A pool-equipment brand needs a cordless, tracked pool cleaner with a front camera for private pools. Owners want floor, walls and waterline cleaned without a cable or a hose. They lift the machine out by hand, still full of water, several times a week, and empty the dirt without tools. The camera finds dirt. In cloudy water the cleaner must still notice a wall, and it must show its state by coloured light.

The brand orders a season ahead and reopens its contract every year against rival makers. It expects steady quality from the first tools onward, and wear parts that its dealers can change with hand tools. The cleaner lives in chlorinated water and sun. It runs on the brand's 21.6 V battery system and its 25.2 V charger.

The maker moulds and assembles plastic appliances. Its presses shoot one material at a time, and its line has nobody to shim or align shafts.

| Need | Target or limit |
|---|---|
| Yearly volume | 60,000 |
| Size over everything | 400 x 400 x 260 mm |
| Dry mass | 9 kg at most |
| Water | IP68, 3 m deep |
| Run on one charge | 2 h |
| Motors' ratings together | 65 W |
| Travel speed | 8 m/min or more |
| Swept width | 220 mm or more |
| Flow drawn from the floor | 9 m³/h or more |
| Dirt held | 1 kg, 1.5 litres |
| Dirt caught | 0.2 mm sand; most 15 µm dust |
| Pull on the carrying handle | 160 N |
| Pressure inside any battery enclosure | 0.48 bar |
| Pump's moving parts | out of reach of a 12 mm finger |

# The design

The wall decides more than the floor does. On a wall only friction carries the robot, so it must weigh little under water and something must press it on. The handle comes next: 160 N is about twice the weight of an 8 kg machine, which leaves room for trapped water and a jerk. At 3 m the water presses with 0.3 bar on whatever I keep dry, and the battery enclosure must also bear 0.48 bar from inside.

**What holds it on a wall**

A jet blown out astern would push the robot along but would not press it to anything. I therefore stand the pump upright in the middle and throw the water out through the deck. At 12 m³/h, or 3.3 kg/s, the open area of the grille is about 1,660 mm², so the water leaves at 2.0 m/s and pushes with 3.33 x 2.01 = 6.7 N. With a friction of 0.4 that carries 2.7 N. Foam under the deck, in the lid and in the rollers, with two steel weights low in the tail, is there to trim the robot to about 2.5 N under water. At 8 kg that takes 7.75 litres of displacement, to be checked in a tank. The margin is thin.

The pump is a four-bladed propeller, 58.4 mm across with 45 mm pitch, directly on the motor's 6 mm shaft. At 2,800 rpm the pitch gives 2.1 m/s over 2,690 mm², or 20 m³/h without slip. I count on 12 m³/h against 5 kPa. The tip gap in the duct is 0.7 to 0.8 mm.

**One ring gear for track and brush**

The brush could have its own motor, but that adds a motor and another sealed shaft. Instead, each front wheel carries an internal ring of 78 teeth, module 1.5, with two pinions of 20 teeth inside it. One comes from the gearmotor and the other drives a roller half. An internal ring turns the roller the same way as the wheel, so the brush throws dirt back toward the inlet; external teeth would throw it ahead. At 90 rpm the fins run at 27 m/min, against 10 m/min of travel.

A gearmotor on the wheel's own axle fails on room. The brush has a radius of 48.4 mm and the gearmotor 18.5 mm, so their axes would need 67 mm, and the ring puts them 43.5 mm apart. Moved back to the second pinion, the two gearmotors lie end to end with 52 mm between them, and the 42 mm pump motor reaches into that gap.

Each gearmotor gives 0.55 N m at 90 rpm. Through 78/20 = 3.9 that is 2.1 N m at 23 rpm. I allow 0.2 N m for a roller half, which takes 0.8 N m at the wheel. The rest pulls with about 1.3 / 0.069 = 19 N on each track, well above the underwater weight. One turn moves the track 35 x 12.43 = 435 mm, so it travels at 10 m/min.

The track is stretched over its wheels by 0.5% and has no tensioner, because a slide would fill with sand. Teeth on the wheels engage its lugs. The stretch gives only about 8 N, so skipping under a stall must be tested.

**One dry box**

Separate pods for the three motors would still need three shaft seals, and would add a joint and a sealed cable for each. One box of PBT-GF30 with 3.8 mm walls holds motors, battery and boards. The battery lies on its floor, to keep the weight low. Each shaft leaves through two lip seals. At 0.48 bar the lid is pushed up by 0.048 x 214.8 x 122.8 = 1,270 N, or 90 N on each of its 14 screws. A relief valve opens at 0.3 bar.

Nobody on the line will align a shaft, so each side plate has a sleeve with three crush ribs that centres it on the box's seal boss. The pump's seals and the motor's pilot sit in one turned aluminium plate. Its boss passes through the lid and gives the motor's heat to the water.

**The water's way**

Water enters a 150 x 25 mm slot behind the box and passes a silicone flap that keeps the dirt in when the pump stops. It then leaves the basket through 180 µm mesh in the front and rear walls. A pleated 10 µm panel clips over each wall. Together they have 0.12 m² of pleats, so 3 l/s passes at 25 mm/s. Ribs on the chassis and the box lid back the panels against the suction. Ribs and foam strips close the bay under the covers; without them the pump would draw more through the seams.

The basket lifts straight up under a hinged lid; latch, bail and clip work by hand, without tools. The grip is at the nose, so the tail hangs lowest when the robot is lifted, and the drains are there.

**Shapes and materials**

At 60,000 a year nearly everything is injection moulded, mostly with walls of 2 to 4 mm and 0.5 to 1 degree of draft. ASA covers take the sun, and the grey frame is painted ABS. Wheels and bushes are acetal, to run wet on plastic stubs and steel shafts. Single-material presses mean that the green trim, grille and accents are pieces of their own.

The brush shows what draft costs. A fin 1.2 mm thick and 120 mm long, with 0.5 degree on both flanks, would lose 2.1 mm and vanish. I thread five short TPE rings onto each core instead.

The pump plate is forged and turned, the motor brackets are stamped, and the roller shafts are turned from hexagon bar. Motors, battery, lip seals, camera, vision module and two sonars are bought. The sonars are there for the cloudy water, and a strip with blue and red LEDs shows the state.

The grip is a ribbed channel 8 mm deep in PC-ABS, with an 84 mm span. Taken as clamped at both ends, 160 N at its middle gives 160 x 84 / 8 = 1,680 N mm. On a section modulus of about 60 mm³ that is 28 MPa.

**Leads, assembly and service**

Five leads run from light, camera, sonars and charging socket to screwed M12 plugs on the box lid. Each kind has its own coding; the two sonars share one. The leads have 230 mm or more of slack, so they are plugged in while the top rests on a stand.

The box is closed and leak-tested first, then goes into the chassis. The basket drops in, the top slides 4 mm under two lugs, and two screws from below hold it. The grille snaps in after that. Rollers, side plates, pinions, wheels with their tracks, and covers follow from the sides. The top therefore comes off with the tracks left on. To change a track, a dealer prises off two wheel covers and undoes two hub screws. For the brush, two pinions and the side plate's five screws follow, and the roller comes out sideways.

**Check against the brief**

- Volume: not shown yet. The forming tools suit 60,000 a year, but cavities, cycle times and line time have to be worked out.
- Size: met, about 360 x 333 x 231 mm, the height being over the charging cap.
- Mass: met at 8 kg.
- IP68 at 3 m: to be tested, seals above all.
- Two hours: to be tested. The pack holds 21.6 x 4.6 = 99 Wh, which allows a mean of 50 W. I estimate 46 W; at full ratings it would last 1.5 h.
- Motor ratings: met, 8 + 8 + 49 = 65 W.
- Speed: met by the gearing, 10 m/min.
- Swept width: met, 251 mm over both halves less a 10 mm gap at the centre support, which only the suction cleans.
- Floor flow: to be tested. About a tenth of the 12 m³/h comes in by the seams, leaving some 10.8.
- Dirt held: met for volume, 203 x 64 x 130 mm = 1.7 litres above the throat. The 1 kg adds 5 N on each bail pin; lifting it out full is to be tested.
- Dirt caught: to be tested. The mesh stops 0.2 mm sand, but suction can lift the basket's cover by 0.3 mm, and a bare edge would let it through. A ring of foam profile therefore seals the cover. Glue doesn't hold on PP, so the ring's root, 2.4 mm wide, is pressed into a 2 mm groove under the cover. Its flange is 2 mm high and is squeezed by 0.5 mm against the basket's wall, 2.5 mm below the wall's top, so it still bears over its full height with the cover lifted; the cover shuts harder for it. The ring's grip may let the cover draw the basket up with it, off the throat, so the test is for sand as well as dust. About a tenth of the flow passes round the panels through mesh alone.
- Handle: to be tested. Bevels and corners may bring the stress near 40 MPa.
- 0.48 bar: to be tested. The 90 N on a screw is an even share, to which the gasket's 0.7 mm squeeze adds its own pull, and walls and lid will bow.
- Finger: met. The widest gap in the grille is about 10.5 mm, and the bars at the pump's intake stand about 8 mm apart.
- Battery and charger: met for voltage, 6 x 3.6 = 21.6 V and 6 x 4.2 = 25.2 V. The socket must still be matched to the brand's plug.
- Finding dirt and walls: to be tested, the sonars in cloudy water. The camera looks level from 180 mm up, so its lens angle must be worked out to take in the floor.
- Walls and waterline: missed for the waterline, and for the wall with a laden basket. With the basket empty the wall is to be tested.

The weak spots are my own trade-offs. The wall grip has 0.2 N in hand, which 30 g of sand in the basket or 20 ml of hull above the waterline uses up. By that sum it can neither climb with a laden basket nor clean the waterline, and a tank test must show how far it falls short. With the brush's axis at the waterline, half of the rollers' 0.8 litres stands out and adds 4 N. A straight jet would then need (2.5 + 4) / 0.4 = 16 N, and the 17 W that 5 kPa and 3.3 l/s take would grow to some 60 W, beyond the pump's 49 W. The controller must therefore do the walls first in every run, and the manual must have the basket emptied before the start. Whether that is enough for the wall is for the brand to say; if not, the jet must also carry 1 kg of sand, about 6 N under water. An empty basket does not win the waterline: the robot must not be released without a trim near zero and a stronger jet that leans about 15 degrees astern, to lift as well as press. Leaning, today's jet would hold 6.7 x (0.26 + 0.4 x 0.97) = 4.3 N; whether 49 W can also carry the frame and wheels at the nose is to be tested. Still to be worked out are a place for 0.3 litres more foam, at 8.3 N of lift a litre, that keeps the robot's balance, and a duct and grille that lean and strengthen the jet within those 49 W; the model still has the straight jet and the 2.5 N trim. The buoyancy acts only about 5 mm above the centre of mass, so the robot rights itself slowly. The acetal, the NBR lip seals and the 304 steel of weights and button spring need an ageing test in chlorinated water, and the unpainted ABS wheel covers, side fillers and chassis tail need one in sun, as do the PC-ABS handle and the PC light lens.

design.py (build123d, millimetres) builds the pieces and their assembly, and ends with product, the parts list, where each made piece names the folder of its shop programs. Its other words: bodies: what moves as one, the first standing still; joins: how the copies of a body hold; joints: a tree, each at 0 in the pose drawn; stops: copies that meet at the end of a range; couples: gears, screws, belts and cables; rolls: how it runs on the floor; springs: their two ends; cables: drawn only; order: each copy with the way it comes from, and how far; show: about six seconds of the product at work; along: threaded on before the wire is fixed; bends: pressed aside as the other moves; limbs: a latch, tab or flap that bends as part of its piece; yearly: how many are made in a year; spec: the ratings, loads, sizes and flows of such a product; drives: what moves each axis; tools: tool points with their payload. Part 1 of 4:

FILE: design.py
"""Cordless tracked pool cleaner with a front camera. The nose points to -y; the robot's left side is +x."""

import functools
import math

from build123d import *


WALL = 2.5
DRAFT, FINE_DRAFT, SHUT_OFF = 1.0, 0.6, 3.5
SEAM_GAP = 0.3
SIDES = (1, -1)
PILOT = {2.2: 1.7, 2.9: 2.3, 3.5: 2.8, 4.2: 3.3}  # holes for thread-forming screws
CLEAR = {2.2: 2.6, 2.9: 3.3, 3.5: 3.9, 4.2: 4.6}
M3_HOLE = 3.4
BOSS = {2.2: 5.5, 2.9: 6.8, 3.5: 7.6, 4.2: 8.6}

# Tracks and wheels
WIDTH = 360
AXLE_Y, AXLE_Z = 87, 76
TRACK_X, TRACK_WIDTH = 139, 36
BELT_IN, BELT_OUT = 68.5, 71.5
WHEEL_TEETH, RUN_PITCHES = 35, 14
TRACK_PITCH = 2 * AXLE_Y / RUN_PITCHES
LUG_HEIGHT, LUG_LENGTH, WHEEL_FLANGE = 4.5, 30.2, 2.4  # the lugs run between the side plate and the wheels' flanges
TRACK_STRETCH = 0.6  # the wheels' teeth stretch a track by 0.5%, to 8 N; they are drawn into its rubber
WHEEL_X, WHEEL_WIDTH = 140, 32
RIM_IN, RIM_OUT = 60.4, 63.2
WEB_Z, WEB_THICK, HUB_LENGTH, HUB_BORE, ROOT_R = 8, 3, 22, 25, 1.4
STUB_D, STUB_END = 20, 162.2
COVER_X = WHEEL_X + WHEEL_WIDTH
COVER_R, COVER_FACE_R, COVER_LIP = 67, 55, 1.6
COVER_BEADS, COVER_BEAD = 4, 8
FILLER_HALF, FILLER_R, FILLER_SCREW, TOWER_END = 65, 70.6, 45, 160
PLATE_X, PLATE_WEB, PLATE_PAD, PLATE_EDGE, PLATE_R = 129, 132, 133, 138, 69.5
PLATE_NOTCH = ((-170, 83.3), (-152.5, 83.3), (-146, 106), (-146, 116), (-170, 116))  # for the frame's corner
PLATE_FIN = ((-145, 112), (-129, 150.5, 25), (-108, 161, 20), (-86, 161, 5), (-80, 144), (-100, 138))  # it closes the arch under the fender
SLOT_RIM_Z = 161
PLATE_SCREWS = [(-82, 124), (-45, 32), (45, 120), (45, 32), (116, 76)]
PLATE_HOLE, PLATE_PILOT, PLATE_PILOT_X = 4.5, 27, 111  # a plate centres on the box's seal boss, and its screws have play
CRUSH_RIB = (1.2, 0.25)

# Ring gear and pinions
MODULE, RING_TEETH, PINION_TEETH, BACKLASH = 1.5, 78, 20, 0.4
PINION_CENTRES = MODULE * (RING_TEETH - PINION_TEETH) / 2
MOTOR_ANGLE, ROLLER_ANGLE = 10, 220  # round the front axle, from +y toward +z
MOTOR_Y, ROLLER_Y = (-AXLE_Y + PINION_CENTRES * math.cos(math.radians(a)) for a in (MOTOR_ANGLE, ROLLER_ANGLE))
MOTOR_Z, ROLLER_Z = (AXLE_Z + PINION_CENTRES * math.sin(math.radians(a)) for a in (MOTOR_ANGLE, ROLLER_ANGLE))
SHAFT_D, SHAFT_FLAT, SHAFT_END = 8, 3, 142.7  # the flat lies SHAFT_FLAT from the axis
PINION_X, PINION_HUB, PINION_WIDTH, PINION_FLOOR = 134, 5.5, 8, 1.5
BUSH_D, BUSH_X, BUSH_SEAT, BUSH_SLIT = 12, 124, 126, 2.8

# Rollers
# The stretched tracks hold the rollers' axis 48.6 mm up, and the fins, stretched on the core, reach 49.2: the floor bends them by 0.6 mm.
FINS, FIN_ROOT, FIN_TIP = 26, 33, 48.4
BRUSH_X, BRUSH_SLIT = 5, 1
BRUSH_LENGTHS = (25, 28, 28, 28, 11.5)
CORE_LENGTH = sum(BRUSH_LENGTHS)
CORE_R, CORE_BORE_R, CORE_KEYS = 30, 27.4, 2
BRUSH_BORE = 58.6  # the core stretches a brush ring by 2 to 4%
RING_R, RING_THICK, RING_CUP, RING_HUB = 37.5, 3, 8, 16
ROLLER_FLOAT = (48, 12, CORE_LENGTH - 2 * (RING_HUB - RING_THICK) - 0.5)
HEX_AF, HEX_FROM, HEX_TO, ROLLER_SHAFT_X = 10, 9.3, 123.7, 0.5
JOURNAL_D, TAP_DEPTH, DRILL_DEPTH = 7.96, 8, 12
SUPPORT_Y, SUPPORT_SCREW_X = -86, 9

# Chassis
FLOOR_Z, RIM_Z, HULL_WALL = 14, 174, 3.5
HULL_HALF, HULL_FRONT, HULL_REAR = 122, -92.4, 157.8
HEEL_R, TAIL_R = 72.5, 38  # heel and tail lie inside the tracks, which keep their grip on the floor while the nose climbs a wall
HOOD_Y, HOOD_Z, HOOD_LEAN = -62.5, 102, 6
# The top slides back under two lugs, and two screws from below hold its tail: it comes off with the tracks left on
TOP_SCREW_X, SHELL_SCREW_Y = 130, (-62, 22)
TOP_SLIDE, HOOK_Y, HOOK_Z = 4, -76, 169
FRAME_SCREWS = [(s * 123, 145) for s in SIDES]
INLET_Y, INLET_HALF, INLET_DEPTH, THROAT_Z = 100, 75, 25, 40
DRAIN_X, DRAIN_Z, DRAIN_PEG_Z, DRAIN_PEGS = 40, 90, 103, (-24, 0, 24)  # in the tail, which hangs lowest when the robot is lifted
FLAP_THICK, STUD_D, STUD_HEAD = 1.5, 3, (6, 1.2)
GUIDE_X, GUIDE_Y, GUIDE_PLAY = 40, 124.5, 0.5  # ribs that lead the basket onto the throat

# Sealed box
BOX_HALF, BOX_FRONT, BOX_REAR, BOX_R = 107, -68, 54, 10
BOX_BOTTOM, BOX_TOP, BOX_WALL, BOX_FLANGE, BOX_FLANGE_THICK = 19, 125, 3.8, 10, 4.2
BOX_FLOOR, BOX_LID_TOP = BOX_BOTTOM + BOX_WALL, BOX_TOP + BOX_WALL
CORD, GROOVE_WIDTH, GROOVE_DEPTH, GROOVE_OUT = 3, 3.8, 2.3, 0.4
BOX_FEET = [(s * x, y) for s in SIDES for x, y in ((75, -50), (88, 36))]
BOX_SCREWS = [(x, y) for x in range(-96, 97, 48) for y in (BOX_FRONT - 6, BOX_REAR + 6)] + [(s * (BOX_HALF + 6), y) for s in SIDES for y in (-22, 20)]
SEAL_D, SEAL_WIDTH, SEAL_X, SEAL_BOSS_D = 16, 5, 106.5, 23
SEAL_BOSS_X = (BOX_HALF - 2, SEAL_X + 2 * SEAL_WIDTH + 1)
GEARMOTOR_X, GEARMOTOR_LENGTH, GEARMOTOR_PCD, GEARMOTOR_PILOT = 98, 72, 31, 12
SHEET, POST_Z = 1.5, 34
BRACKET_SCREW_X, BRACKET_SCREW_Y, BRACKET_FOOT, BRACKET_Y = 89, (-17, -5), 17, (-24, 2)
BATTERY, BATTERY_Y = (112, 68, 38), 11
CLAMP_X, CLAMP_Y, PAD_THICK = 66, 29, 3
HANG_Z, BOARD_THICK = 118, 1.6
MAIN_BOARD, MAIN_BOARD_HOLES, MAIN_BOARD_AT = (72, 84), (63, 58), (-65, 4)
VISION_BOARD, VISION_BOARD_HOLES, VISION_BOARD_AT, VISION_PLUG = (56, 40), (47, 31), (63, 24), 21
PLUGS = {"battery": (-29, -14), "charge": (-18, -28), "pump": (31, 12.5), "left motor": (31, -12.5), "right motor": (-31, 12.5),
         "light": (-1, 10), "right sonar": (0, 3), "left sonar": (0, -4), "vision": (0, -11), "probe": (24, -27)}  # on the main board
HEAT_PAD, HEAT_PAD_AT = (50, 46, 7.3), (-64, 4)
SOCKETS = {"light": (-48, -51), "right sonar": (-80, -51), "camera": (48, -51), "left sonar": (80, -51), "charge": (89, -25)}
VALVE_AT, DIMPLE, BOX_RIB_Y = (50, 19), 1.8, 32
PROBE, PROBE_AT = (10, 12, 6), (77, 35)  # at the floor's rear edge, where a leak gathers both on the tracks and nose up

# Pump
PUMP_Y = -12
PUMP_SHAFT_D, PUMP_FLAT, PUMP_PCD, PUMP_PILOT, PUMP_LENGTH = 6, 2.5, 30, 16, 50
PUMP_PLATE, PUMP_PLATE_THICK, PUMP_SCREW_R, PUMP_FACE_Z = 57, 3.5, 25, 116.5
PUMP_BOSS, PUMP_BOSS_HEIGHT, PUMP_BOSS_HOLE, PUMP_COLLAR_Z = 23.9, 26, 8, 131
PUMP_RING, PUMP_GROOVE, PUMP_GROOVE_AT = (20, 2), (20.8, 2.65), 10.6
PUMP_RECESS, PUMP_SEAL_AT, PUMP_CHAMFER = 2.3, 15, 0.8
IMPELLER_Z, IMPELLER_R, IMPELLER_HUB, BLADES, BLADE_SPAN, BLADE_PITCH, BLADE_Z = 160, 29.2, 14, 4, 72, 45, 1.5
DUCT_Z, DUCT_R, DUCT_SCREW_R, GUARD_BARS = 152, 30, 40, 24
DUCT_SEAL, FOAM, FOAM_SQUEEZE = (58, 67), 4, 1.3
GRILLE_HALF, GRILLE_CORNER, GRILLE_HEIGHT, GRILLE_FLARE, OUTLET_R, SPOKES = 33, 14, 7, 3.2, 26, 8
SPIGOT_R, GRILLE_BEAD, GRILLE_KEY = 28, 20, (4, 1.6)

# The covers' lines: control points (x, y, z) from the middle of the nose round the left side to the middle of the tail.
SEAM = ((0, -128, 161), (50, -128, 161), (95, -128, 161), (120, -129, 160), (126, -127, 167), (141, -106, 174), (148, -72, 178),
        (147, -15, 178), (145, 50, 178), (142, 105, 178), (136, 159, 178), (103, 162, 178), (50, 162, 178), (0, 162, 178))
CHIN = ((0, -136, 174), (50, -135, 173), (93, -132, 167), (120, -130, 161), (126, -127, 168), (141, -106, 175), (148, -72, 179),
        (147, -15, 179), (145, 50, 179), (142, 105, 179), (136, 159, 179), (103, 162, 179), (50, 162, 179), (0, 162, 179))
WAIST = ((0, -135, 176), (48, -132, 177), (88, -124, 180), (108, -116, 187), (121, -107, 193), (134, -94, 197), (141, -70, 198),
         (141, -15, 197), (140, 50, 197), (137, 102, 196), (129, 146, 195), (98, 159, 196), (48, 160, 196), (0, 160, 196))
BROW = ((0, -117, 206), (46, -116, 206), (84, -112, 206), (103, -107, 206), (114, -101, 206), (125, -89, 206), (132, -68, 206),
        (132, -15, 206), (131, 50, 206), (128, 98, 205), (120, 137, 204), (90, 152, 204), (44, 154, 204), (0, 154, 204))
CROWN = ((0, -103, 211), (42, -102, 211), (76, -98, 211), (94, -93, 211), (104, -87, 211), (113, -77, 211), (119, -58, 211),
         (121, -12, 212), (120, 46, 212), (117, 86, 212), (107, 116, 211), (78, 130, 210), (39, 135, 210), (0, 136, 210))
FOOT = ((0, -87, 214), (36, -86, 214), (64, -81, 214), (80, -74, 214), (89, -65, 214), (97, -52, 214), (103, -32, 214),
        (102, 0, 214), (99, 36, 215), (96, 70, 217), (85, 88, 218), (62, 95, 217), (31, 97, 217), (0, 97, 217))
DECK = ((0, -76), (30, -75), (54, -70), (68, -63), (76, -55), (82, -43), (86, -26), (88, 0), (87, 30), (86, 62), (77, 79), (56, 87), (28, 89), (0, 89))
DECK_Z, DECK_TILT = 217.5, 4  # the deck stands proud in front, and sinks into a bevelled dish in the lid
# The frame's control lines, from the seam down: flat across the apron, a round shoulder at each corner, a cove along the sides
FRAME = (
    ((0, -136, 151), (50, -136, 151), (95, -136, 151), (122, -136, 151), (136, -133, 163), (150, -112, 173), (155, -74, 175),
     (152, -15, 175), (149, 50, 175), (144, 106, 175), (136, 160, 174), (104, 163, 174), (50, 163, 174), (0, 163, 174)),
    ((0, -137, 135), (50, -137, 135), (95, -137, 135), (130, -137, 135), (148, -135, 153), (156, -119, 168), (154, -76, 168),
     (148, -15, 167), (146, 50, 167), (140, 105, 166), (135, 159, 165), (103, 163, 165), (51, 163, 165), (0, 163, 165)),
    ((0, -162, 108), (50, -162, 108), (95, -162, 108), (138, -162, 108), (163, -150, 128), (168, -124, 160), (164, -79, 167),
     (156, -15, 165), (154, 50, 165), (147, 111, 163), (137, 161, 155), (105, 165, 155), (52, 165, 155), (0, 165, 155)),
    ((0, -160, 70), (50, -160, 70), (95, -160, 70), (146, -160, 70), (176, -155, 104), (180, -131, 146), (175, -83, 166),
     (170, -15, 167), (170, 50, 168), (174, 128, 168), (150, 174, 151), (111, 177, 153), (54, 177, 153), (0, 177, 153)))
FRAME_STEPS, APRON_Z, LIP_R = 8, 83.5, (1.2, 0.6)
# The fenders roll over into a lip: its outline from above, and its lower edge from the side, which arches over the track
LIP_PLAN = ((137.2, -180), (137.2, -140.5, 10), (154, -115, 45), (161, -68, 200), (161, 110, 40), (129, 160, 20), (106, 165), (106, 190))
LIP_EDGE = ((-154.5, APRON_Z), (-150, 110, 120), (-131.5, 152, 30), (-109, 162.5, 45), (-20, 162, 900), (120, 161, 45), (156, 128, 12), (200, 128))
TAIL_GAP = ((118, 60), (111, RIM_Z))  # the chassis's tail stands in it
ARCH = ((130, 60), (130, APRON_Z + 0.5), (121, 93, 14), (62, 101, 300))
MOUTH = ((128, 170), (85, 117.5, 22))
SHELF_TOP = RIM_Z + WALL
BAY_HALF, BAY_FRONT, BAY_REAR, BAY_R = 117, -88, 150, 28
SEAL_OUT, LID_SEAL_WIDTH, LID_SEAL_Y = 3.6, 5, 57.2  # ribs under shell and lid shut the bay, so that the pump draws through the inlet
NOSE_Y, NOSE_Z = -75, 205
LID_SEAM_Y, LID_SEAM_Z, LID_SEAM_LEAN = 45, 197, 30
BAFFLE_Y, WING_Y, NOSE_SCREW_X, NOSE_SCREW_Z = -93, -70.5, 64, 190

# Fittings on the covers
TRIM_WIDTH, TRIM_DEPTH, TRIM_PROUD = 3.6, 10, 0.8
HANDLE_Y, HANDLE_TOP, POCKET_Y = -127.5, 160.2, -96.6
GRIP_HALF, GRIP_DEPTH, GRIP_RIBS = 42, 8, 13  # 23 to 25 mm are free behind the grip
GRIP_BEVEL, GRIP_ROOT, GRIP_WING, GRIP_WEB = 1.2, 10, (90, 16), 2
HAND_HOLE, HAND_FLOOR, HAND_LUG = ((60, 112), (60, 132, 6), (42, 150, 8)), (120.8, 123.5), (42, 11, 133)
HANDLE_SCREWS = [(s * x, z) for s in SIDES for x, z in ((72, 130), (84, 150))]
SONAR_X, SONAR_Y, SONAR_Z, SONAR_D = 110, -155.5, 107, 11
CAMERA_Z, POD_Y, POD_LENGTH, POD_R, POD_EAR, GLASS_Z, CAMERA_SCREW, CAMERA_POST = 180, -112, 27, 16.5, 24, 20, 9.6, 4.4
LIGHT_Y, LIGHT_HALF, LIGHT_Z, LIGHT_SCREW_X, LIGHT_BOARD, LIGHT_LEAD_X = -103, 40, 200.5, 51, (84, 8, 1.0), -24
POD_BEZEL = 4.5
LIGHT_CUP, SONAR_LEAD_X = 6, 98
WELL_X, WELL_Y, WELL_Z, WELL_R = 95, -34, 208, 18
BUTTON_R, BUTTON_TOP, BUTTON_TIP, BUTTON_TRAVEL, CARRIER_Z, CARRIER_SCREW = 13.5, 215, 134.4, 7, 186, 27
STEM_D, MAGNET, MAGNET_COVER = 11, (6, 3), 1.4
SPRING_D, SPRING_WIRE, SPRING_SQUEEZE = 16, 1.0, 14  # it holds the button out against the pump's suction
SPRING_LENGTH = BUTTON_TOP - WALL - CARRIER_Z - WALL
CAP_THREAD, CAP_CORE, CAP_THREAD_END, CAP_HEIGHT, TETHER_R = 18, 16.5, 13, 18.5, 15.5
CAP_SEAL, CAP_PITCH, TETHER_END = (16.7, 2), 1.5, -30
SOCKET_FLAT, SOCKET_KEY = 4.5, 2  # the M12 panel socket is 10.5 across its flat, which holds it against the cap's torque
POD_SEAL, POD_CUP = (28, 1.5), (6.5, -7.3)
ACCENT = ((-41, 192.5, 2), (-36, 180.8, 3), (32, 180.8, 2), (37, 192.5, 2))
ACCENT_BARS = ((-34, 33, 188.4), (-32, 14, 184))

# Lid
HINGE_X, HINGE_Y, HINGE_Z, HINGE_THICK, HINGE_SCREW, LID_OPEN = 66, 4, 200.5, 4.4, 10, 101
HINGE_HEEL_Y, HINGE_FOOT_Y, HINGE_FOOT_Z, GOOSENECK = 43, 73, 200.5, (36.5, 46.5)
LUG_SCREW, LUG_FOOT_Z, LUG_STOP, TRUNNION_D, TRUNNION_END = 12, 205, 20, 6, 5.6
LATCH_HALF, LATCH_SCREW_Y, LATCH_Z, LATCH_Y, LATCH_LEAF, LATCH_SWING, CATCH_HALF = 15, 142, 194.5, 153, 1.2, 8, 8

# Trim. Under water the robot weighs 2.5 N, and its buoyancy acts 5 mm straight above its centre of mass:
# it sinks onto its tracks, and the jet's 7 N hold it on a wall with a friction of 0.4
FLOAT, FLOAT_X, FLOAT_Y, FLOAT_Z = (84, 46, 27), 48, 105, 179.5
FRONT_FLOAT, FRONT_FLOAT_Z, FLOAT_PEG = (70, -76, -20), 176, (46, -56, 8)
WEIGHT, WEIGHT_X, WEIGHT_Y, WEIGHT_SCREW = (12, 58, 24), 110.5, 91, 17

# Basket
BASKET_HALF, BASKET_FRONT, BASKET_REAR, BASKET_BOTTOM, BASKET_TOP, BASKET_WALL = 104, 72, 141, 22, 176, 2
BASKET_MIDDLE, BASKET_HEEL, LEAD_IN = (BASKET_FRONT + BASKET_REAR) / 2, 14, 4
BASKET_PIN_Y, BASKET_PIN_Z, BASKET_OPEN, BASKET_STOP, FORK = 70, 180, 100, 8, (91.7, 96.2, 101, BASKET_HALF)
PIN_PRESS_HOLE, PIN_PLAY_HOLE = 2.95, 3.25
BAIL_FORK, BAIL_Y, BAIL_BAR, BAIL_UP = (104.4, 106.8, 111.4, 114.4), 51.2, 8.5, 90
COVER_RIB_X, COVER_RIB_Y, COVER_RIB_TOP = 98.6, (76.5, 131), 186
COVER_GROOVE, COVER_SEAL, COVER_SQUEEZE = (3.8, 5.8, 2.5), 2, 0.5  # the groove's sides, inward from the basket's outline, and its depth; the seal's flange
CLIP_HALF, CLIP_Y, CLIP_TOP, CLIP_SWING = 8, 144.5, 189.5, 6
WINDOW_X, WINDOW_Z, WINDOW = (-66, -22, 22, 66), (68, 108, 148), (39, 35)
MESH, FLAP_PEG_Y, FLAP_PEGS, FLAP_OPEN, BASKET_LIFT = 0.4, 86, (-60, -20, 20, 60), 60, 200
FILTER_HALF, FILTER_Z, FILTER_THICK, FILTER_BEAD_Y = 91, (46, 170), 8, 20
FILTER_RIM, FILTER_GRID, FILTER_STRAP, FILTER_HOOK, PLEAT_PITCH = 2.4, 1.4, 30, (103.6, -20.6, 14), 4
# Ribs on the chassis and the box lid hold the fine filters and the basket's walls against the pump's suction
BACKING_Z, BACKING_PLAY, BACKING_RIB, BACKING_LEAD, BACKING_PAD = (51, 172), 0.2, 1.6, 3, 12


# ---------------------------------------------------------------- Features that many pieces share

def slope(degrees):
    return math.tan(math.radians(degrees))


def polar(r, degrees):
    return r * math.cos(math.radians(degrees)), r * math.sin(math.radians(degrees))


def spot(axis, u, v, w):
    """The point w along an axis, with (u, v) across it: y and z for "x", x and z for "y", x and y for "z"."""
    return Vector({"x": (w, u, v), "y": (u, w, v), "z": (u, v, w)}[axis])


def outline_edges(corners, axis, w, inset=0.0):
    """Lines and arcs round corners (u, v) or (u, v, radius), moved inward by inset."""
    points = [Vector(c[0], c[1]) for c in corners]
    after = points[1:] + points[:1]
    hand = math.copysign(1, sum(a.cross(b).Z for a, b in zip(points, after)))
    rounds = []
    for k, (corner, p) in enumerate(zip(corners, points)):
        a, b = (p - points[k - 1]).normalized(), (after[k] - p).normalized()
        p += Vector(0, 0, hand).cross(a + b) * (inset / (1 + a.dot(b)))
        if len(corner) == 2:
            rounds.append([p])
            continue
        r, half = corner[2] - inset * math.copysign(1, a.cross(b).Z * hand), math.radians(a.get_angle(b)) / 2
        rounds.append([p - a * r * math.tan(half), p + (b - a).normalized() * (r / math.cos(half) - r), p + b * r * math.tan(half)])
    rounds = [[spot(axis, p.X, p.Y, w) for p in group] for group in rounds]
    edges = []
    for group, following in zip(rounds, rounds[1:] + rounds[:1]):
        if len(group) == 3:
            edges.append(Edge.make_three_point_arc(*group))
        if (following[0] - group[-1]).length > 1e-6:
            edges.append(Edge.make_line(group[-1], following[0]))
    return edges


def outline(corners, axis, w, inset=0.0):
    return Wire(outline_edges(corners, axis, w, inset))


def ruled(near, far):
    """The solid between two like outlines, with true planes and cones where it has them."""
    faces = [Face(Wire(near)), Face(Wire(far))]
    for a, b in zip(near, far):
        if a.geom_type == GeomType.LINE:
            faces.append(Face(Wire.make_polygon([a @ 0, a @ 1, b @ 1, b @ 0])))
        elif (b.arc_center - a.arc_center).cross(a.normal()).length < 1e-6:
            faces.append(Face.revolve(Edge.make_line(a @ 0, b @ 0), math.degrees(a.length / a.radius), Axis(a.arc_center, a.normal())))
        else:
            faces.append(Face.make_surface_from_curves(a, b))
    return Solid(Shell(faces)).fix()


def oblong(u0, u1, v0, v1, r=0):
    return [(u, v, r) if r else (u, v) for u, v in ((u0, v0), (u1, v0), (u1, v1), (u0, v1))]


def centred(u, v, width, height, r=0):
    return oblong(u - width / 2, u + width / 2, v - height / 2, v + height / 2, r)


def both_sides(half):
    """An outline from its left half."""
    return [*half, *((-c[0], *c[1:]) for c in half[::-1])]


def prism(corners, axis, start, end, draft=0.0, inset=0.0):
    """An outline drawn along an axis from start to end, narrowing by the draft."""
    if not draft:
        return Solid.extrude(Face(outline(corners, axis, start, inset)), spot(axis, 0, 0, end - start))
    return ruled(outline_edges(corners, axis, start, inset), outline_edges(corners, axis, end, inset + abs(end - start) * slope(draft)))


def rods(places, axis, d, start, end, draft=0.0):
    """Round bosses, pins or holes along an axis, d across at start and narrowing by the draft."""
    way, length = spot(axis, 0, 0, end - start), abs(end - start)
    planes = [Plane(spot(axis, u, v, start), z_dir=way) for u, v in places]
    if draft:
        return [Solid.make_cone(d / 2, d / 2 - length * slope(draft), length, plane) for plane in planes]
    return [Solid.make_cylinder(d / 2, length, plane) for plane in planes]


def pilots(places, axis, screw, start, end):
    """Drafted holes for thread-forming screws."""
    return rods(places, axis, PILOT[screw] + 0.1, start, end, 0.5)


def rod(d, start, end, draft=0.0):
    return rods([(0, 0)], "z", d, start, end, draft)[0]


def half_section(corners):
    """The face through corners (r, z) that is revolved about Z."""
    return Face(outline(corners, "y", 0))


def keyed_bore(d, flat, depth):
    """A moulded bore for a shaft with one flat, which faces +y; it fits at its floor, and opens toward z = 0."""
    return rod(d + 0.02, depth, 0, -0.5) - prism(oblong(-d, d, flat + 0.01, d), "z", depth, -1, 0.5)


def cut(*tools):
    add([t for tool in tools for t in (tool if isinstance(tool, list) else [tool])], mode=Mode.SUBTRACT)


def keep(tool):
    add(tool, mode=Mode.INTERSECT)


def round_floor(body, r, up=(0, 0, 1)):
    """A body with the edges round its lowest face rounded."""
    return body.solid().fillet(r, body.faces().sort_by(Axis((0, 0, 0), up))[0].edges())


def gear_face(teeth, root, tip, thickness):
    """Involute teeth of 20 degrees, one of them toward +y; thickness on the pitch circle."""
    pitch, pressure = MODULE * teeth / 2, math.radians(20)
    base = pitch * math.cos(pressure)

    def half_angle(r):
        roll = math.acos(base / max(r, base))
        return math.degrees(thickness / 2 / pitch + math.tan(pressure) - pressure - math.tan(roll) + roll)

    low, edges = max(root, base), []
    for middle in (90 + 360 * k / teeth for k in range(teeth)):
        for side in (-1, 1):
            flank = [polar(r, middle + side * half_angle(r)) for r in (low, (low + tip) / 2, tip)]
            edges.append(Edge.make_three_point_arc(*flank))
            if root < low:
                edges.append(Edge.make_line(polar(root, middle + side * half_angle(low)), flank[0]))
        edges.append(Edge.make_line(*(polar(tip, middle + side * half_angle(tip)) for side in SIDES)))
        edges.append(Edge.make_line(polar(root, middle + half_angle(low)), polar(root, middle + 360 / teeth - half_angle(low))))
    return Face(Wire.combine(edges)[0])


def spun(shape, count, first=0.0):
    return [shape.rotate(Axis.Z, first + 360 * k / count) for k in range(count)]


# ---------------------------------------------------------------- The covers' surfaces

def ring(half):
    """The closed, symmetric cubic curve of a row of control points, in six pieces."""
    points = [Vector(p) for p in (*half, *both_sides(half)[len(half) + 1:])]
    points += points[1:2]
    joints = [(points[k - 1 if k else -3] + points[k] * 4 + points[k + 1]) / 6 for k in range(len(points) - 1)]
    breaks, edges = (0, 7, 10, 13, 16, 19, 26), []
    for a, b in zip(breaks, breaks[1:]):
        poles = [joints[a], (points[a] * 2 + points[a + 1]) / 3, *points[a + 1:b], (points[b] * 2 + points[b - 1]) / 3, joints[b]]
        edges.append(Edge.make_bspline(poles, [a] * 3 + list(range(a, b + 1)) + [b] * 3, 3))
    return Wire(edges)


def moved(half, inward=0.0, down=0.0, level=None):
    """A row of control points moved inward in plan, and down or to one level."""
    row = [(-half[1][0], half[1][1]), *half, (-half[-2][0], half[-2][1])]
    out = []
    for a, (x, y, z), b in zip(row, half, row[2:]):
        along = Vector(b[0] - a[0], b[1] - a[1]).normalized()
        out.append((x - along.Y * inward, y + along.X * inward, z - down if level is None else level))
    return out


def hull(*bands, ends=()):
    """A solid bounded by bands, each lofted through its rows, and by flat ends."""
    faces = [face for rows in bands for face in Shell.make_loft([ring(row) for row in rows], ruled=len(rows) == 2).faces()]
    return Solid(Shell(faces + [Face(ring(row)) for row in ends])).fix()


def deck_z(y):
    return DECK_Z - y * slope(DECK_TILT)


def top_bands(walls):
    """Bands of the top covers from the seam up to the deck, so many walls under their outside."""
    steps = ((SEAM, 1.05, 0), (CHIN, 1.1, 0), (WAIST, 1, 0.35), (BROW, 0.65, 0.8), (CROWN, 0.25, 1))
    seam, chin, waist, brow, crown = (moved(row, a * walls * WALL, b * walls * WALL) for row, a, b in steps)
    wall = walls * WALL
    foot = [(x, y + 0.3 * wall, z - 1.05 * wall) for x, y, z in FOOT]
    deck = [(x, y + 0.25 * wall, deck_z(y + 0.25 * wall) - wall) for x, y in DECK]
    return [(seam, chin), (chin, waist), (waist, brow), (brow, crown, foot), (foot, deck)]


@functools.cache
def top_body(walls):
    """The top covers as one solid, so many walls under their outside; a funnel closes it under the seam."""
    bands = top_bands(walls)
    rim = moved(SEAM, 2 * WALL)
    floor = moved(SEAM, 2 * WALL, level=150)
    return hull(*bands, (rim, bands[0][0]), (floor, rim), ends=(floor, bands[-1][1]))


@functools.cache
def top_skin():
    """Nose, shell and lid before they are parted."""
    outside, inside = top_bands(0), top_bands(1)
    return hull(*outside, *inside, (outside[0][0], inside[0][0]), ends=(outside[-1][1], inside[-1][1]))


def frame_rows(walls):
    """Rows at even steps down the frame's surface, so many walls under its outside."""
    rows = []
    for k in range(FRAME_STEPS + 1):
        net = [[Vector(p) for p in row] for row in (moved(SEAM, 0, SEAM_GAP), *FRAME)]
        while len(net) > 1:
            downward = [b - a for a, b in zip(*net[:2])]
            net = [[a + (b - a) * (k / FRAME_STEPS) for a, b in zip(upper, lower)] for upper, lower in zip(net, net[1:])]
        row = [Vector(-net[0][1].X, net[0][1].Y, net[0][1].Z), *net[0], Vector(-net[0][-2].X, net[0][-2].Y, net[0][-2].Z)]
        rows.append([tuple(p + (b - a).cross(way).normalized() * (walls * WALL)) for a, p, b, way in zip(row, row[1:], row[2:], downward)])
    return rows


@functools.cache
def frame_body(walls):
    """The frame as one solid, so many walls under its outside, from the land under the top covers out to the lip."""
    rows = frame_rows(walls)[bool(walls):]
    land = moved(SEAM, 1.15 * WALL * (walls or 2), SEAM_GAP + walls * WALL)
    roof, floor = [(x, y + 2, 185 + walls) for x, y, _ in land], moved(rows[-1], -1, level=50 - walls)
    body = hull((roof, land), (land, rows[0]), rows, (rows[-1], floor), ends=(roof, floor))
    return body & prism(both_sides(LIP_PLAN), "z", SHELF_TOP + 15, 40, -FINE_DRAFT, walls * WALL + 0.3)


def apron_line(back):
    """All that lies behind the frame's front, when that is moved back."""
    skin = Shell.make_loft([ring(row) for row in frame_rows(0)])
    line = min((e for e in skin.edges() if e.bounding_box().size.X < 0.1), key=lambda e: e.center().Y)
    points = sorted(((-150, (line @ (k / 8)).Y + back, (line @ (k / 8)).Z) for k in range(9)), key=lambda p: -p[2])
    corners = [points[0], (-150, points[0][1] + 10, 180), (-150, -90, 180), (-150, -90, points[-1][2]), points[-1]]
    return Solid.extrude(Face(Wire([Edge.make_spline(points), *Wire.make_polygon(corners, close=False).edges()])), (300, 0, 0))


def nose_zone(gap):
    return prism([(-160, 140), (NOSE_Y + 3 + gap, 140), (NOSE_Y - 1 + gap, NOSE_Z - 0.7 + gap), (-160, NOSE_Z + 0.3 + gap)], "x", -170, 170)


def lid_zone(gap):
    edge = [(LID_SEAM_Y - gap - (z - LID_SEAM_Z) * slope(LID_SEAM_LEAN), z) for z in (235, 150)]
    return prism([*edge, (220, 150), (220, 235)], "x", -170, 170)


def mouth(inset, draft):
    """The U-shaped opening in the frame's front; it narrows toward the tail by the draft."""
    return prism(both_sides(MOUTH), "y", -160, -110, draft, inset - 25 * slope(draft))


def frame_mouth():
    return mouth(-0.1, -FINE_DRAFT) & prism(oblong(-122, 122, 100, 172), "y", -170, -118)


def frame_trims():
    """What the frame leaves free for the tracks, the chassis and the rollers."""
    under = prism([(200, 30), (-220, 30), (-220, APRON_Z), *LIP_EDGE], "x", -200, 200)
    return [under, prism(both_sides(TAIL_GAP), "y", 130, 220), prism(both_sides(ARCH), "y", -220, -120)]


def sonar_holes():
    return rods([(s * SONAR_X, SONAR_Z) for s in SIDES], "y", SONAR_D + 0.1, -220, -140)


def top_screws(ys):
    return [(s * TOP_SCREW_X, y) for s in SIDES for y in ys]


def pairs(x, y, spread):
    """Two screws at each side of the robot."""
    return [(s * x + t * spread, y) for s in SIDES for t in SIDES]


def accent_bars(side, grow=0.0):
    return [prism(oblong(y0, y1, z - 1.4, z + 1.4, 1.2), "x", side * 134, side * 150, FINE_DRAFT * (-1 if grow else 1), -grow) for y0, y1, z in ACCENT_BARS]


def accent_pocket(side):
    return prism(ACCENT, "x", side * 150, side * 138, 2, -0.2) - top_body(0.35)


def wells(grow=0.0):
    """The two round dishes in the deck, for the charging cap and the button."""
    return rods([(s * WELL_X, WELL_Y) for s in SIDES], "z", 2 * (WELL_R + 0.7 * grow), WELL_Z - grow, 226, -22)


# ---------------------------------------------------------------- Covers

BAY = both_sides(((BAY_HALF, BAY_FRONT, 20), (BAY_HALF, BAY_REAR, BAY_R)))


def bay_rib(z):
    """The rib that stands round the bay, from z up into the covers."""
    return prism(BAY, "z", z, 226, -FINE_DRAFT, -SEAL_OUT - 0.6) - prism(BAY, "z", z - 1, 227, FINE_DRAFT, 0.6 - SEAL_OUT)


def hook_windows():
    """The core that forms each hook's toe comes down through the shelf."""
    return [prism(centred(s * (TOP_SCREW_X - 0.5), HOOK_Y + 1.8, 9, 3.6), "z", HOOK_Z - 0.3, SHELF_TOP + 1, -SHUT_OFF) for s in SIDES]


def rolled_body(walls):
    """The frame's body, with the edge between each fender and its lip rounded."""
    with BuildPart() as body:
        add(frame_body(walls))
        cut(prism(both_sides(TAIL_GAP), "y", 130, 220, 0, walls), prism(centred(0, 0, 500, 500), "z", 0, APRON_Z - 2 - walls))
        skin, lip = ([edge for face in body.faces() if (face.geom_type == GeomType.BSPLINE) == lofted for edge in face.edges()] for lofted in (True, False))
        fillet([edge for edge in skin if edge in lip and abs(edge.center().X) > TAIL_GAP[1][0] + 2 and APRON_Z < edge.center().Z < HOOK_Z], LIP_R[walls])
    return body.part


def make_frame():
    with BuildPart() as frame:
        add(rolled_body(0))
        cut(rolled_body(1))
        # The shelf that lies on the chassis
        with BuildPart(mode=Mode.PRIVATE) as shelf:
            add(prism(both_sides(((127, -104), (127, HOOK_Y - 4), (170, HOOK_Y - 4), (170, 200))), "z", RIM_Z, SHELF_TOP))
            keep(frame_body(0.5))
            cut(prism(BAY, "z", RIM_Z - 1, SHELF_TOP + 1))
            # Hooks for the chassis's lugs; tabs and fences that shut the slots of the motor shafts and of the baffle against the suction
            add([prism(centred(s * (TOP_SCREW_X - 0.5), HOOK_Y + 0.1, 8.8, 6.6), "z", RIM_Z + 1, HOOK_Z - 3.3, FINE_DRAFT) for s in SIDES])
            add([prism(centred(s * (HULL_HALF - 3), MOTOR_Y, 1.7, 22), "z", RIM_Z + 1, SLOT_RIM_Z - 5, FINE_DRAFT) for s in SIDES])
            add([prism(centred(s * NOSE_SCREW_X, BAFFLE_Y + 2, 10, 1.6), "z", RIM_Z + 1, 185, FINE_DRAFT) for s in SIDES])
            add(rods(FRAME_SCREWS, "z", BOSS[3.5], RIM_Z + 1, RIM_Z + 9, DRAFT))
            cut(hook_windows(), prism(oblong(-CATCH_HALF - 4, CATCH_HALF + 4, BAY_REAR - 1, LATCH_Y + LATCH_LEAF + 0.1), "z", RIM_Z, SHELF_TOP),
                rods(top_screws(SHELL_SCREW_Y), "z", CLEAR[3.5], RIM_Z, SHELF_TOP), pilots(FRAME_SCREWS, "z", 3.5, RIM_Z, RIM_Z + 9))
        add(shelf.part)
        for trim in frame_trims():
            cut(trim)
        cut(frame_mouth(), sonar_holes())
    return frame.part


def nose_bosses():
    return (rods([(s * NOSE_SCREW_X, NOSE_SCREW_Z) for s in SIDES], "y", BOSS[3.5] - 0.4, BAFFLE_Y - 0.9, -140, -FINE_DRAFT)
            + rods([(s * POD_EAR, CAMERA_Z) for s in SIDES], "y", BOSS[2.9], POD_Y - WALL, -140, -FINE_DRAFT))


def make_nose():
    with BuildPart() as nose:
        add(top_skin())
        keep(nose_zone(-SEAM_GAP / 2))
        # A square land in place of a feather edge under the top seam
        land = [moved(BROW, 1, level=z) for z in (NOSE_Z - 3, NOSE_Z + 3)]
        cut(hull(land, ends=land))
        add([boss & top_body(0.5) for boss in nose_bosses()])
        cut(rods([(0, CAMERA_Z)], "y", 2 * POD_R + 0.4, -112, -140, -FINE_DRAFT),
            pilots([(s * NOSE_SCREW_X, NOSE_SCREW_Z) for s in SIDES], "y", 3.5, BAFFLE_Y, -119),
            pilots([(s * POD_EAR, CAMERA_Z) for s in SIDES], "y", 2.9, POD_Y, -128.5))
    return nose.part


def shell_screws():
    """Bosses under the shell: their places, their screw and where they end"""
    return ((top_screws(SHELL_SCREW_Y), 3.5, SHELF_TOP), (pairs(HINGE_X, HINGE_Y, LUG_SCREW), 2.9, LUG_FOOT_Z + WALL),
            ([(-WELL_X, WELL_Y + s * CARRIER_SCREW) for s in SIDES], 3.5, CARRIER_Z + WALL), ([(s * LIGHT_SCREW_X, LIGHT_Y) for s in SIDES], 2.2, LIGHT_Z + 2))


def light_slot():
    slot = centred(0, LIGHT_Y, 2 * LIGHT_HALF + 0.4, 6.4, 3.1)
    return [prism(slot, "z", 205, 216, -DRAFT), prism(slot, "z", 205, 216, -DRAFT, -2) - top_body(0.25)]


def deck_holes():
    width, reach = GRILLE_KEY
    key = prism(centred(0, PUMP_Y - SPIGOT_R, width, 2 * reach), "z", 210, 226)  # it holds the grille against the jet's swirl
    flat = prism(oblong(WELL_X + SOCKET_FLAT + 0.1, WELL_X + WELL_R, WELL_Y - WELL_R, WELL_Y + WELL_R), "z", 200, WELL_Z + 1)  # for the charging socket
    return [rods([(0, PUMP_Y)], "z", 2 * SPIGOT_R + 0.4, 210, 226)[0] - key, rods([(WELL_X, WELL_Y)], "z", 12.4, 200, WELL_Z + 1)[0] - flat,
            *rods([(-WELL_X, WELL_Y)], "z", 2 * BUTTON_R + 0.8, 200, WELL_Z + 1), prism(centred(WELL_X + TETHER_R, WELL_Y, 1.8, 4.6), "z", 200, WELL_Z + 1)]


def float_pegs(wall):
    """Hollow pegs under the deck, on which the front float is pressed"""
    x, y, d = FLOAT_PEG
    return rods([(s * x, y) for s in SIDES], "z", d - 2 * wall, FRONT_FLOAT_Z + 20, 226, FINE_DRAFT if wall else -FINE_DRAFT)


def make_shell():
    with BuildPart(mode=Mode.PRIVATE) as baffle:
        # From wall to wall it shuts the pump's suction off from the open nose, and it carries the nose's screws
        front = [(108, BAFFLE_Y - 0.75), (120.3, WING_Y - 9), (120.3, WING_Y - 0.75), (155, WING_Y - 0.75)]
        back = [(155, WING_Y + 0.75), (118.8, WING_Y + 0.75), (118.8, WING_Y - 8.4), (107.3, BAFFLE_Y + 0.75)]
        add(prism(both_sides(front + back), "z", SHELF_TOP, 216, -FINE_DRAFT))
        add(bay_rib(SHELF_TOP) & prism(oblong(-130, 130, WING_Y, 80), "z", RIM_Z, 216))
        # Slots for the nose's screws, and notches that hold the leads down on the shelf
        notches = [(s * NOSE_SCREW_X, NOSE_SCREW_Z + 2) for s in SIDES] + [(0, CAMERA_Z + 2.2)] + [(x, SHELF_TOP + 3.6) for x in (LIGHT_LEAD_X, SONAR_LEAD_X, -SONAR_LEAD_X)]
        cut([prism([(x - 2.4, 170), (x + 2.4, 170), (x + 2.1, z, 1.9), (x - 2.1, z, 1.9)], "y", BAFFLE_Y - 3, BAFFLE_Y + 3) for x, z in notches])
        cut(lid_zone(SEAM_GAP / 2))
    bosses = [boss for places, d, end in shell_screws() for boss in rods(places, "z", BOSS[d] - 0.3, end, 226, -FINE_DRAFT)]
    with BuildPart(mode=Mode.PRIVATE) as seats:
        # Ribs that back the hinge lugs, and pegs that keep the arms' trunnions in them
        ribs = [oblong(x - 0.7, x + 0.7, y - 10, y + LUG_STOP + 0.7) for x, y in pairs(HINGE_X, HINGE_Y, LUG_SCREW)]
        ribs += [centred(s * HINGE_X, HINGE_Y + LUG_STOP, 2 * LUG_SCREW, 1.4) for s in SIDES]
        add([prism(rib, "z", LUG_FOOT_Z + WALL, 226, -FINE_DRAFT) for rib in ribs])
        add([prism(centred(x, y, 1.6, 5), "z", HINGE_Z + TRUNNION_D / 2 + 0.25, 226, -FINE_DRAFT) for x, y in pairs(HINGE_X, HINGE_Y, TRUNNION_END - 1.4)])
    pegs = [peg - hollow for peg, hollow in zip(float_pegs(0), float_pegs(1.4))]
    with BuildPart() as shell:
        add(top_skin())
        cut(nose_zone(SEAM_GAP / 2), lid_zone(SEAM_GAP / 2))
        add([feature & top_body(0.5) for feature in (*bosses, *pegs, *wells(WALL), baffle.part, *seats.part.solids())])
        cut(wells())
        cut(deck_holes(), [hole & top_body(0.75) for places, d, end in shell_screws() for hole in pilots(places, "z", d, end, 226)])
        for tool in (*light_slot(), *(accent_pocket(s) for s in SIDES)):
            cut(tool)
        cut(*(accent_bars(s, 0.1) for s in SIDES))
    return shell.part


def latch_notch():
    """A fingertip goes in here, presses the latch and lifts the lid"""
    return prism(both_sides([(LATCH_HALF + 2, 170), (LATCH_HALF + 0.3, LATCH_Z - 1, 2)]), "y", LATCH_Y + 2.6, 200)


def make_lid():
    screws = ((pairs(HINGE_X, HINGE_FOOT_Y, HINGE_SCREW), HINGE_FOOT_Z), ([(s * HINGE_SCREW, LATCH_SCREW_Y) for s in SIDES], LATCH_Z))
    bosses = [boss for places, z in screws for boss in rods(places, "z", BOSS[2.9] - 0.3, z + WALL, 226, -FINE_DRAFT)]
    pockets = [prism(centred(s * FLOAT_X, FLOAT_Y, *FLOAT[:2], 6), "z", FLOAT_Z + 13, 226, -FINE_DRAFT, -1)
               - prism(centred(s * FLOAT_X, FLOAT_Y, *FLOAT[:2], 6), "z", FLOAT_Z + 12, 227, FINE_DRAFT, 0.4) for s in SIDES]
    # Feet on the shelf, the latch's niche, seats of the hinge arms, and the ribs that hold the basket's cover down at its ends and in its middle
    niche, hold = LATCH_SCREW_Y + 4, COVER_RIB_TOP + 0.3
    plans = [row for s in SIDES for row in (
        (centred(s * 128, 118, 1.5, 12), SHELF_TOP), (oblong(s * (LATCH_HALF + 0.5), s * (LATCH_HALF + 1.9), niche - 1, LATCH_Y + 0.5), LATCH_Z - 1),
        (centred(s * HINGE_X, HINGE_HEEL_Y, 26, 1.5), HINGE_FOOT_Z + WALL), (centred(s * COVER_RIB_X, COVER_RIB_Y[1] - 4, 12, 1.5), hold))]
    plans += [(centred(0, niche, 2 * LATCH_HALF + 2, 1.4), LATCH_Z + WALL), (oblong(-0.7, 0.7, COVER_RIB_Y[0] - 3, COVER_RIB_Y[1] + 3), hold)]
    ribs = [prism(plan, "z", z, 226, -FINE_DRAFT) for plan, z in plans]
    gap = prism(centred(0, LATCH_Y, 2 * LATCH_HALF + 1.2, 20), "z", RIM_Z, 227, FINE_DRAFT)
    ribs += ((bay_rib(SHELF_TOP + FOAM - FOAM_SQUEEZE) & lid_zone(-SEAM_GAP / 2)) - gap).solids()
    with BuildPart() as lid:
        add(top_skin())
        keep(lid_zone(-SEAM_GAP / 2))
        add([feature & top_body(0.5) for feature in (*bosses, *pockets, *ribs)])
        cut(latch_notch(), *(rods(places, "z", PILOT[2.9], z + WALL, z + 10.3) for places, z in screws))
    return lid.part


def lid_seal_outline():
    """The left strip, from the cross seam round the bay's corner to the latch."""
    near, far = SEAL_OUT - LID_SEAL_WIDTH / 2, SEAL_OUT + LID_SEAL_WIDTH / 2
    edges = [[(BAY_HALF + d, LID_SEAL_Y), (BAY_HALF + d, BAY_REAR + d, BAY_R + d), (LATCH_HALF + 0.4, BAY_REAR + d)] for d in (far, near)]
    return edges[0] + edges[1][::-1]


def make_lid_seal():
    with BuildPart() as seal:
        add(prism(lid_seal_outline(), "z", 0, FOAM))
    return seal.part


def make_left_accent():
    with BuildPart() as accent:
        add(prism(oblong(-38, 37, 180.5, 192.5, 2), "x", 134, 150, DRAFT) & top_body(1))
        cut(top_body(1.6))
        add([(bar & top_body(0.1)) - top_body(1.3) for bar in accent_bars(1)])
    return accent.part


def make_right_accent():
    with BuildPart() as accent:
        add(mirror(make_left_accent(), Plane.YZ, mode=Mode.PRIVATE))
    return accent.part


def make_trim():
    with BuildPart() as trim:
        add(mouth(0, -FINE_DRAFT) & apron_line(-TRIM_PROUD))
        # The barb that snaps in behind the frame
        add(mouth(-1.3, -FINE_DRAFT) & apron_line(3.1) & prism(oblong(-100, 100, 100, 170), "y", -170, -110, -DRAFT))
        cut(mouth(TRIM_WIDTH, DRAFT), apron_line(TRIM_DEPTH))
        keep(prism(oblong(-130, 130, 100, HANDLE_TOP), "y", HANDLE_Y, -160, FINE_DRAFT))
    return trim.part


def hand_pocket(grow):
    """The hollow for the hand; its floor rises, and blends into its back."""
    side = [(HANDLE_Y - 4, HAND_FLOOR[0]), (POCKET_Y, HAND_FLOOR[1], 5), (POCKET_Y, HANDLE_TOP), (HANDLE_Y - 4, HANDLE_TOP)]
    return prism(both_sides(HAND_HOLE), "y", HANDLE_Y - 1, POCKET_Y + 6, 2, -grow) & prism(side, "x", -70, 70, 0, -grow)


def handle_lugs(inset):
    """The two lugs at the pocket's ends; their hollows stay above its rising floor."""
    (x, back, top), foot = HAND_LUG, 119 + inset
    return [prism([(s * x, top, 2.8), (s * (x + 24), top), (s * (x + 24), foot), (s * x, foot, 9 - inset)], "y", POCKET_Y + 6, HANDLE_Y + back + inset, DRAFT, inset) for s in SIDES]


def finger_room():
    """The room behind the grip. It bevels the grip's edges for the fingers, and its round ends blend the flanges into their wings and webs."""
    roof, grip, back = HAND_HOLE[-1][1], HANDLE_Y + GRIP_DEPTH, POCKET_Y + 6
    front = grip - 2 * GRIP_BEVEL
    levels = ((roof - 8, front), (roof - GRIP_BEVEL, front), (roof + GRIP_BEVEL, grip), (HANDLE_TOP - GRIP_BEVEL, grip), (HANDLE_TOP + GRIP_BEVEL, front))
    plans = [outline(both_sides([(GRIP_HALF + (y - grip) * slope(SHUT_OFF), y, GRIP_ROOT), (GRIP_HALF + (back - grip) * slope(SHUT_OFF), back)]), "z", z) for z, y in levels]
    return Solid.make_loft(plans, ruled=True) & prism(oblong(-70, 70, 146.5, 170), "y", front - 1, back + 1, -SHUT_OFF)


def front_wall_y(z):
    return HULL_FRONT - (z - FLOOR_Z) * slope(FINE_DRAFT)

def make_handle():
    roof = HAND_HOLE[-1][1]
    with BuildPart() as handle:
        # The tray: a U-shaped ledge behind the trim, and the wall whose top is the grip
        add(mouth(0.3, DRAFT) & (apron_line(TRIM_DEPTH + 0.1) + prism(oblong(-140, 140, 100, 175), "y", HANDLE_Y + 0.8, -110)))
        keep(prism(oblong(-130, 130, 100, HANDLE_TOP), "y", -160, HANDLE_Y + 3.3))
        cut(mouth(0.3 + WALL, DRAFT) & prism(oblong(-140, 140, 100, 175), "y", -170, HANDLE_Y + 0.8))
        add(mouth(1, DRAFT) & prism(oblong(-98, 98, 100, HANDLE_TOP), "y", HANDLE_Y + 1, HANDLE_Y))
        # The grip's upper flange widens into wings, and its lower one runs on as a web to each upper boss
        (wing_x, wing_depth), (boss_x, boss_z) = GRIP_WING, max(HANDLE_SCREWS)
        add(prism(oblong(-wing_x, wing_x, HANDLE_TOP - WALL, HANDLE_TOP), "y", HANDLE_Y + 3, HANDLE_Y + wing_depth, DRAFT))
        add(prism(centred(0, boss_z, 2 * boss_x, GRIP_WEB), "y", HANDLE_Y + 3, POCKET_Y + WALL, FINE_DRAFT))
        roots = handle.edges().filter_by(Axis.X).filter_by_position(Axis.Y, HANDLE_Y + 3, HANDLE_Y + 4).filter_by_position(Axis.Z, boss_z - GRIP_WEB, HANDLE_TOP - 1)
        fillet(roots, 1)
        add(hand_pocket(WALL) & prism(oblong(-70, 70, 118.3, 160), "y", HANDLE_Y + 1, POCKET_Y + 6, DRAFT))
        cut(hand_pocket(0) - handle_lugs(0))
        rim = [edge for edge in handle.edges() if abs(edge.center().Y - HANDLE_Y) < 0.01 and abs(edge.center().X) < 61 and HAND_FLOOR[1] < edge.center().Z < roof + 1]
        fillet(rim, 1.8)
        # Close ribs fill the grip's back
        for x in (2 * (GRIP_HALF - 4) * (k / (GRIP_RIBS - 1) - 0.5) for k in range(GRIP_RIBS)):
            add(prism(oblong(x - 0.9, x + 0.9, roof + 1, HANDLE_TOP - 1), "y", HANDLE_Y + 2, HANDLE_Y + wing_depth, DRAFT))
        cut(finger_room(), handle_lugs(2.2))
        for x, z in HANDLE_SCREWS:
            add(rods([(x, z)], "y", BOSS[3.5] - 0.2, front_wall_y(z), HANDLE_Y + 2, -FINE_DRAFT))
        cut(pilots(HANDLE_SCREWS, "y", 3.5, HULL_FRONT, HANDLE_Y + WALL))
    return handle.part


def make_grille():
    """Its foot lies on the sloping deck; its rim and its spokes are level."""
    flat, level = GRILLE_HALF - GRILLE_CORNER, Pos(0, -0.7, GRILLE_HEIGHT) * Rot(DECK_TILT, 0, 0)
    octagon = both_sides([(flat, -GRILLE_HALF, 16), (GRILLE_HALF, -flat, 16), (GRILLE_HALF, flat, 16), (flat, GRILLE_HALF, 16)])
    with BuildPart(mode=Mode.PRIVATE) as web:
        for r in (15, 6):
            revolve(half_section([(r - 0.85, 0), (r - 0.8, -2), (r + 0.8, -2), (r + 0.85, 0), (r + 0.75, GRILLE_HEIGHT), (r - 0.75, GRILLE_HEIGHT)]), Axis.Z)
        add([spoke for end in (-2, GRILLE_HEIGHT) for spoke in spun(prism(oblong(6, OUTLET_R + 0.8, -0.85, 0.85), "z", 0, end, DRAFT), SPOKES, 180 / SPOKES)])
        cut(level * rod(2 * GRILLE_HALF, -GRILLE_FLARE - 0.2, 9))
    with BuildPart() as grille:
        add([prism(octagon, "z", 0, 1), prism(octagon, "z", 1, GRILLE_HEIGHT + 3, 22)])
        cut(level * rod(3 * GRILLE_HALF, 0, 9), level * prism(octagon, "z", 0.5, -GRILLE_FLARE, 45, 2.8), rod(2 * OUTLET_R, 0, GRILLE_HEIGHT, -FINE_DRAFT))
        # The rim is hollow underneath, and a bead at each side of the spigot snaps under the deck
        beads = prism(centred(0, 0, 3 * GRILLE_HALF, GRILLE_BEAD), "z", -6, GRILLE_HEIGHT, -DRAFT)
        cut(prism(octagon, "z", 0, GRILLE_HEIGHT, 22, 1.8) - rod(2 * SPIGOT_R + 1.2, 0, GRILLE_HEIGHT, -DRAFT) - level * rod(3 * GRILLE_HALF, -GRILLE_FLARE - 1.8, 9)
            - prism(centred(0, 0, 3 * GRILLE_HALF, GRILLE_BEAD + 2), "z", 0, GRILLE_HEIGHT, -DRAFT))
        revolve(half_section([(OUTLET_R, 0), (SPIGOT_R, 0), (SPIGOT_R - 0.05, -WALL - 1), (SPIGOT_R - 0.3, -5.5), (OUTLET_R + 0.2, -5.5)]), Axis.Z)
        bead = half_section([(SPIGOT_R - 1, -WALL - 0.1), (SPIGOT_R + 0.55, -WALL - 0.15), (SPIGOT_R + 0.55, -WALL - 0.8), (SPIGOT_R - 0.35, -5.3), (SPIGOT_R - 1, -5.3)])
        add(Solid.revolve(bead, 360, Axis.Z) & beads)
        cut(prism(centred(0, -SPIGOT_R, GRILLE_KEY[0] + 0.4, 6), "z", 0, -6, -DRAFT))  # a slot for the deck's key
        add(web.part)
    return grille.part


LIGHT_PLAN = centred(0, 0, LIGHT_BOARD[0] + 6, LIGHT_BOARD[1] + 4, 2.5)


def light_hollow(top):
    """The cup's hollow, from its mouth to so far above the ears."""
    return prism(LIGHT_PLAN, "z", -LIGHT_CUP, top, DRAFT, 1.6)


def make_light_lens():
    bar, ears = centred(0, LIGHT_Y, 2 * LIGHT_HALF, 6, 2.9), Pos(0, LIGHT_Y, LIGHT_Z)
    with BuildPart() as lens:
        add(prism(bar, "z", LIGHT_Z + 5, 216, DRAFT) & top_body(0))
        # The deep cup in which the light board and the end of its lead's jacket are potted
        add([ears * prism(LIGHT_PLAN, "z", 0, end, DRAFT) for end in (5.5, -LIGHT_CUP)] + [ears * prism(centred(0, 0, 2 * LIGHT_SCREW_X + 7, 7, 3.4), "z", 0, 2)])
        cut(ears * light_hollow(2.5), prism(centred(0, LIGHT_Y, 76, 6, 1), "z", LIGHT_Z + 2, LIGHT_Z + 4, DRAFT),
            prism(bar, "z", LIGHT_Z + 3, 208.5, DRAFT, 1.8), rods([(s * LIGHT_SCREW_X, LIGHT_Y) for s in SIDES], "z", CLEAR[2.2], LIGHT_Z, LIGHT_Z + 2))
    return lens.part


def make_light_board():
    with BuildPart() as board:
        with BuildSketch():
            Rectangle(*LIGHT_BOARD[:2])
        extrude(amount=LIGHT_BOARD[2])
    return board.part


def make_potting():
    with BuildPart() as potting:
        add(light_hollow(1.5))
        cut(rods([(LIGHT_LEAD_X, 0)], "z", 3, -LIGHT_CUP, -1.5))
    return potting.part


def pod_flange(start, end):
    with BuildSketch(Plane.XY.offset(start)) as flange:
        Circle(POD_R + 2)
        SlotCenterToCenter(2 * POD_EAR, 9)
        with Locations([(s * POD_EAR, 0) for s in SIDES]):
            Circle(CLEAR[2.9] / 2, mode=Mode.SUBTRACT)
    extrude(flange.sketch, amount=end - start)


def make_camera_pod():
    top, gland = POD_LENGTH, POD_SEAL[0] / 2 + 0.8 * POD_SEAL[1]
    with BuildPart() as pod:
        pod_flange(0, WALL)
        revolve(half_section([(0, 0), (POD_R, 0), (POD_R - 0.3, top - POD_BEZEL, 0.6), (POD_R - 1.2, top - POD_BEZEL), (POD_R - 1.3, top, 1.2), (10.8, top, 1), (7.5, top - 3.8),
                              (7.5, GLASS_Z + 2), (0, GLASS_Z + 2)]), Axis.Z)
        # The O-ring's bore with its lead-in, room for the camera and the seat of the glass
        revolve(half_section([(0, 0), (gland + 0.3, 0), (gland, 0.4), (gland, 2.2), (14.2, 2.2), (13.8, top - POD_BEZEL - 2), (13, top - POD_BEZEL - 1),
                              (12.9, top - WALL), (11.5, top - WALL), (11.2, GLASS_Z - 1),
                              (9.1, GLASS_Z - 1), (9.1, GLASS_Z + 2), (0, GLASS_Z + 2)]), Axis.Z, mode=Mode.SUBTRACT)
    return pod.part


def make_pod_cap():
    """Its spigot squeezes the O-ring radially; the lead is potted in the cup on its back"""
    posts, spigot, (cup, end) = [(s * CAMERA_SCREW, 0) for s in SIDES], POD_SEAL[0] / 2, POD_CUP
    with BuildPart() as cap:
        pod_flange(-WALL, 0)
        revolve(half_section([(11.9, 0), (spigot, 0), (spigot, 2.8), (spigot - 0.5, 3.8), (12, 3.8)]), Axis.Z)
        add([*rods(posts, "z", BOSS[2.2], 0, CAMERA_POST, DRAFT), rod(cup + 3.2, -WALL, end, DRAFT)])
        cut(pilots(posts, "z", 2.2, CAMERA_POST, -1.2), rod(4.1, -WALL, 0), rod(cup, -WALL, end, -DRAFT))
    return cap.part


def make_pod_potting():
    with BuildPart() as potting:
        add(rod(POD_CUP[0], -WALL, POD_CUP[1], -DRAFT))
        cut(rod(4, -WALL, POD_CUP[1]))
    return potting.part
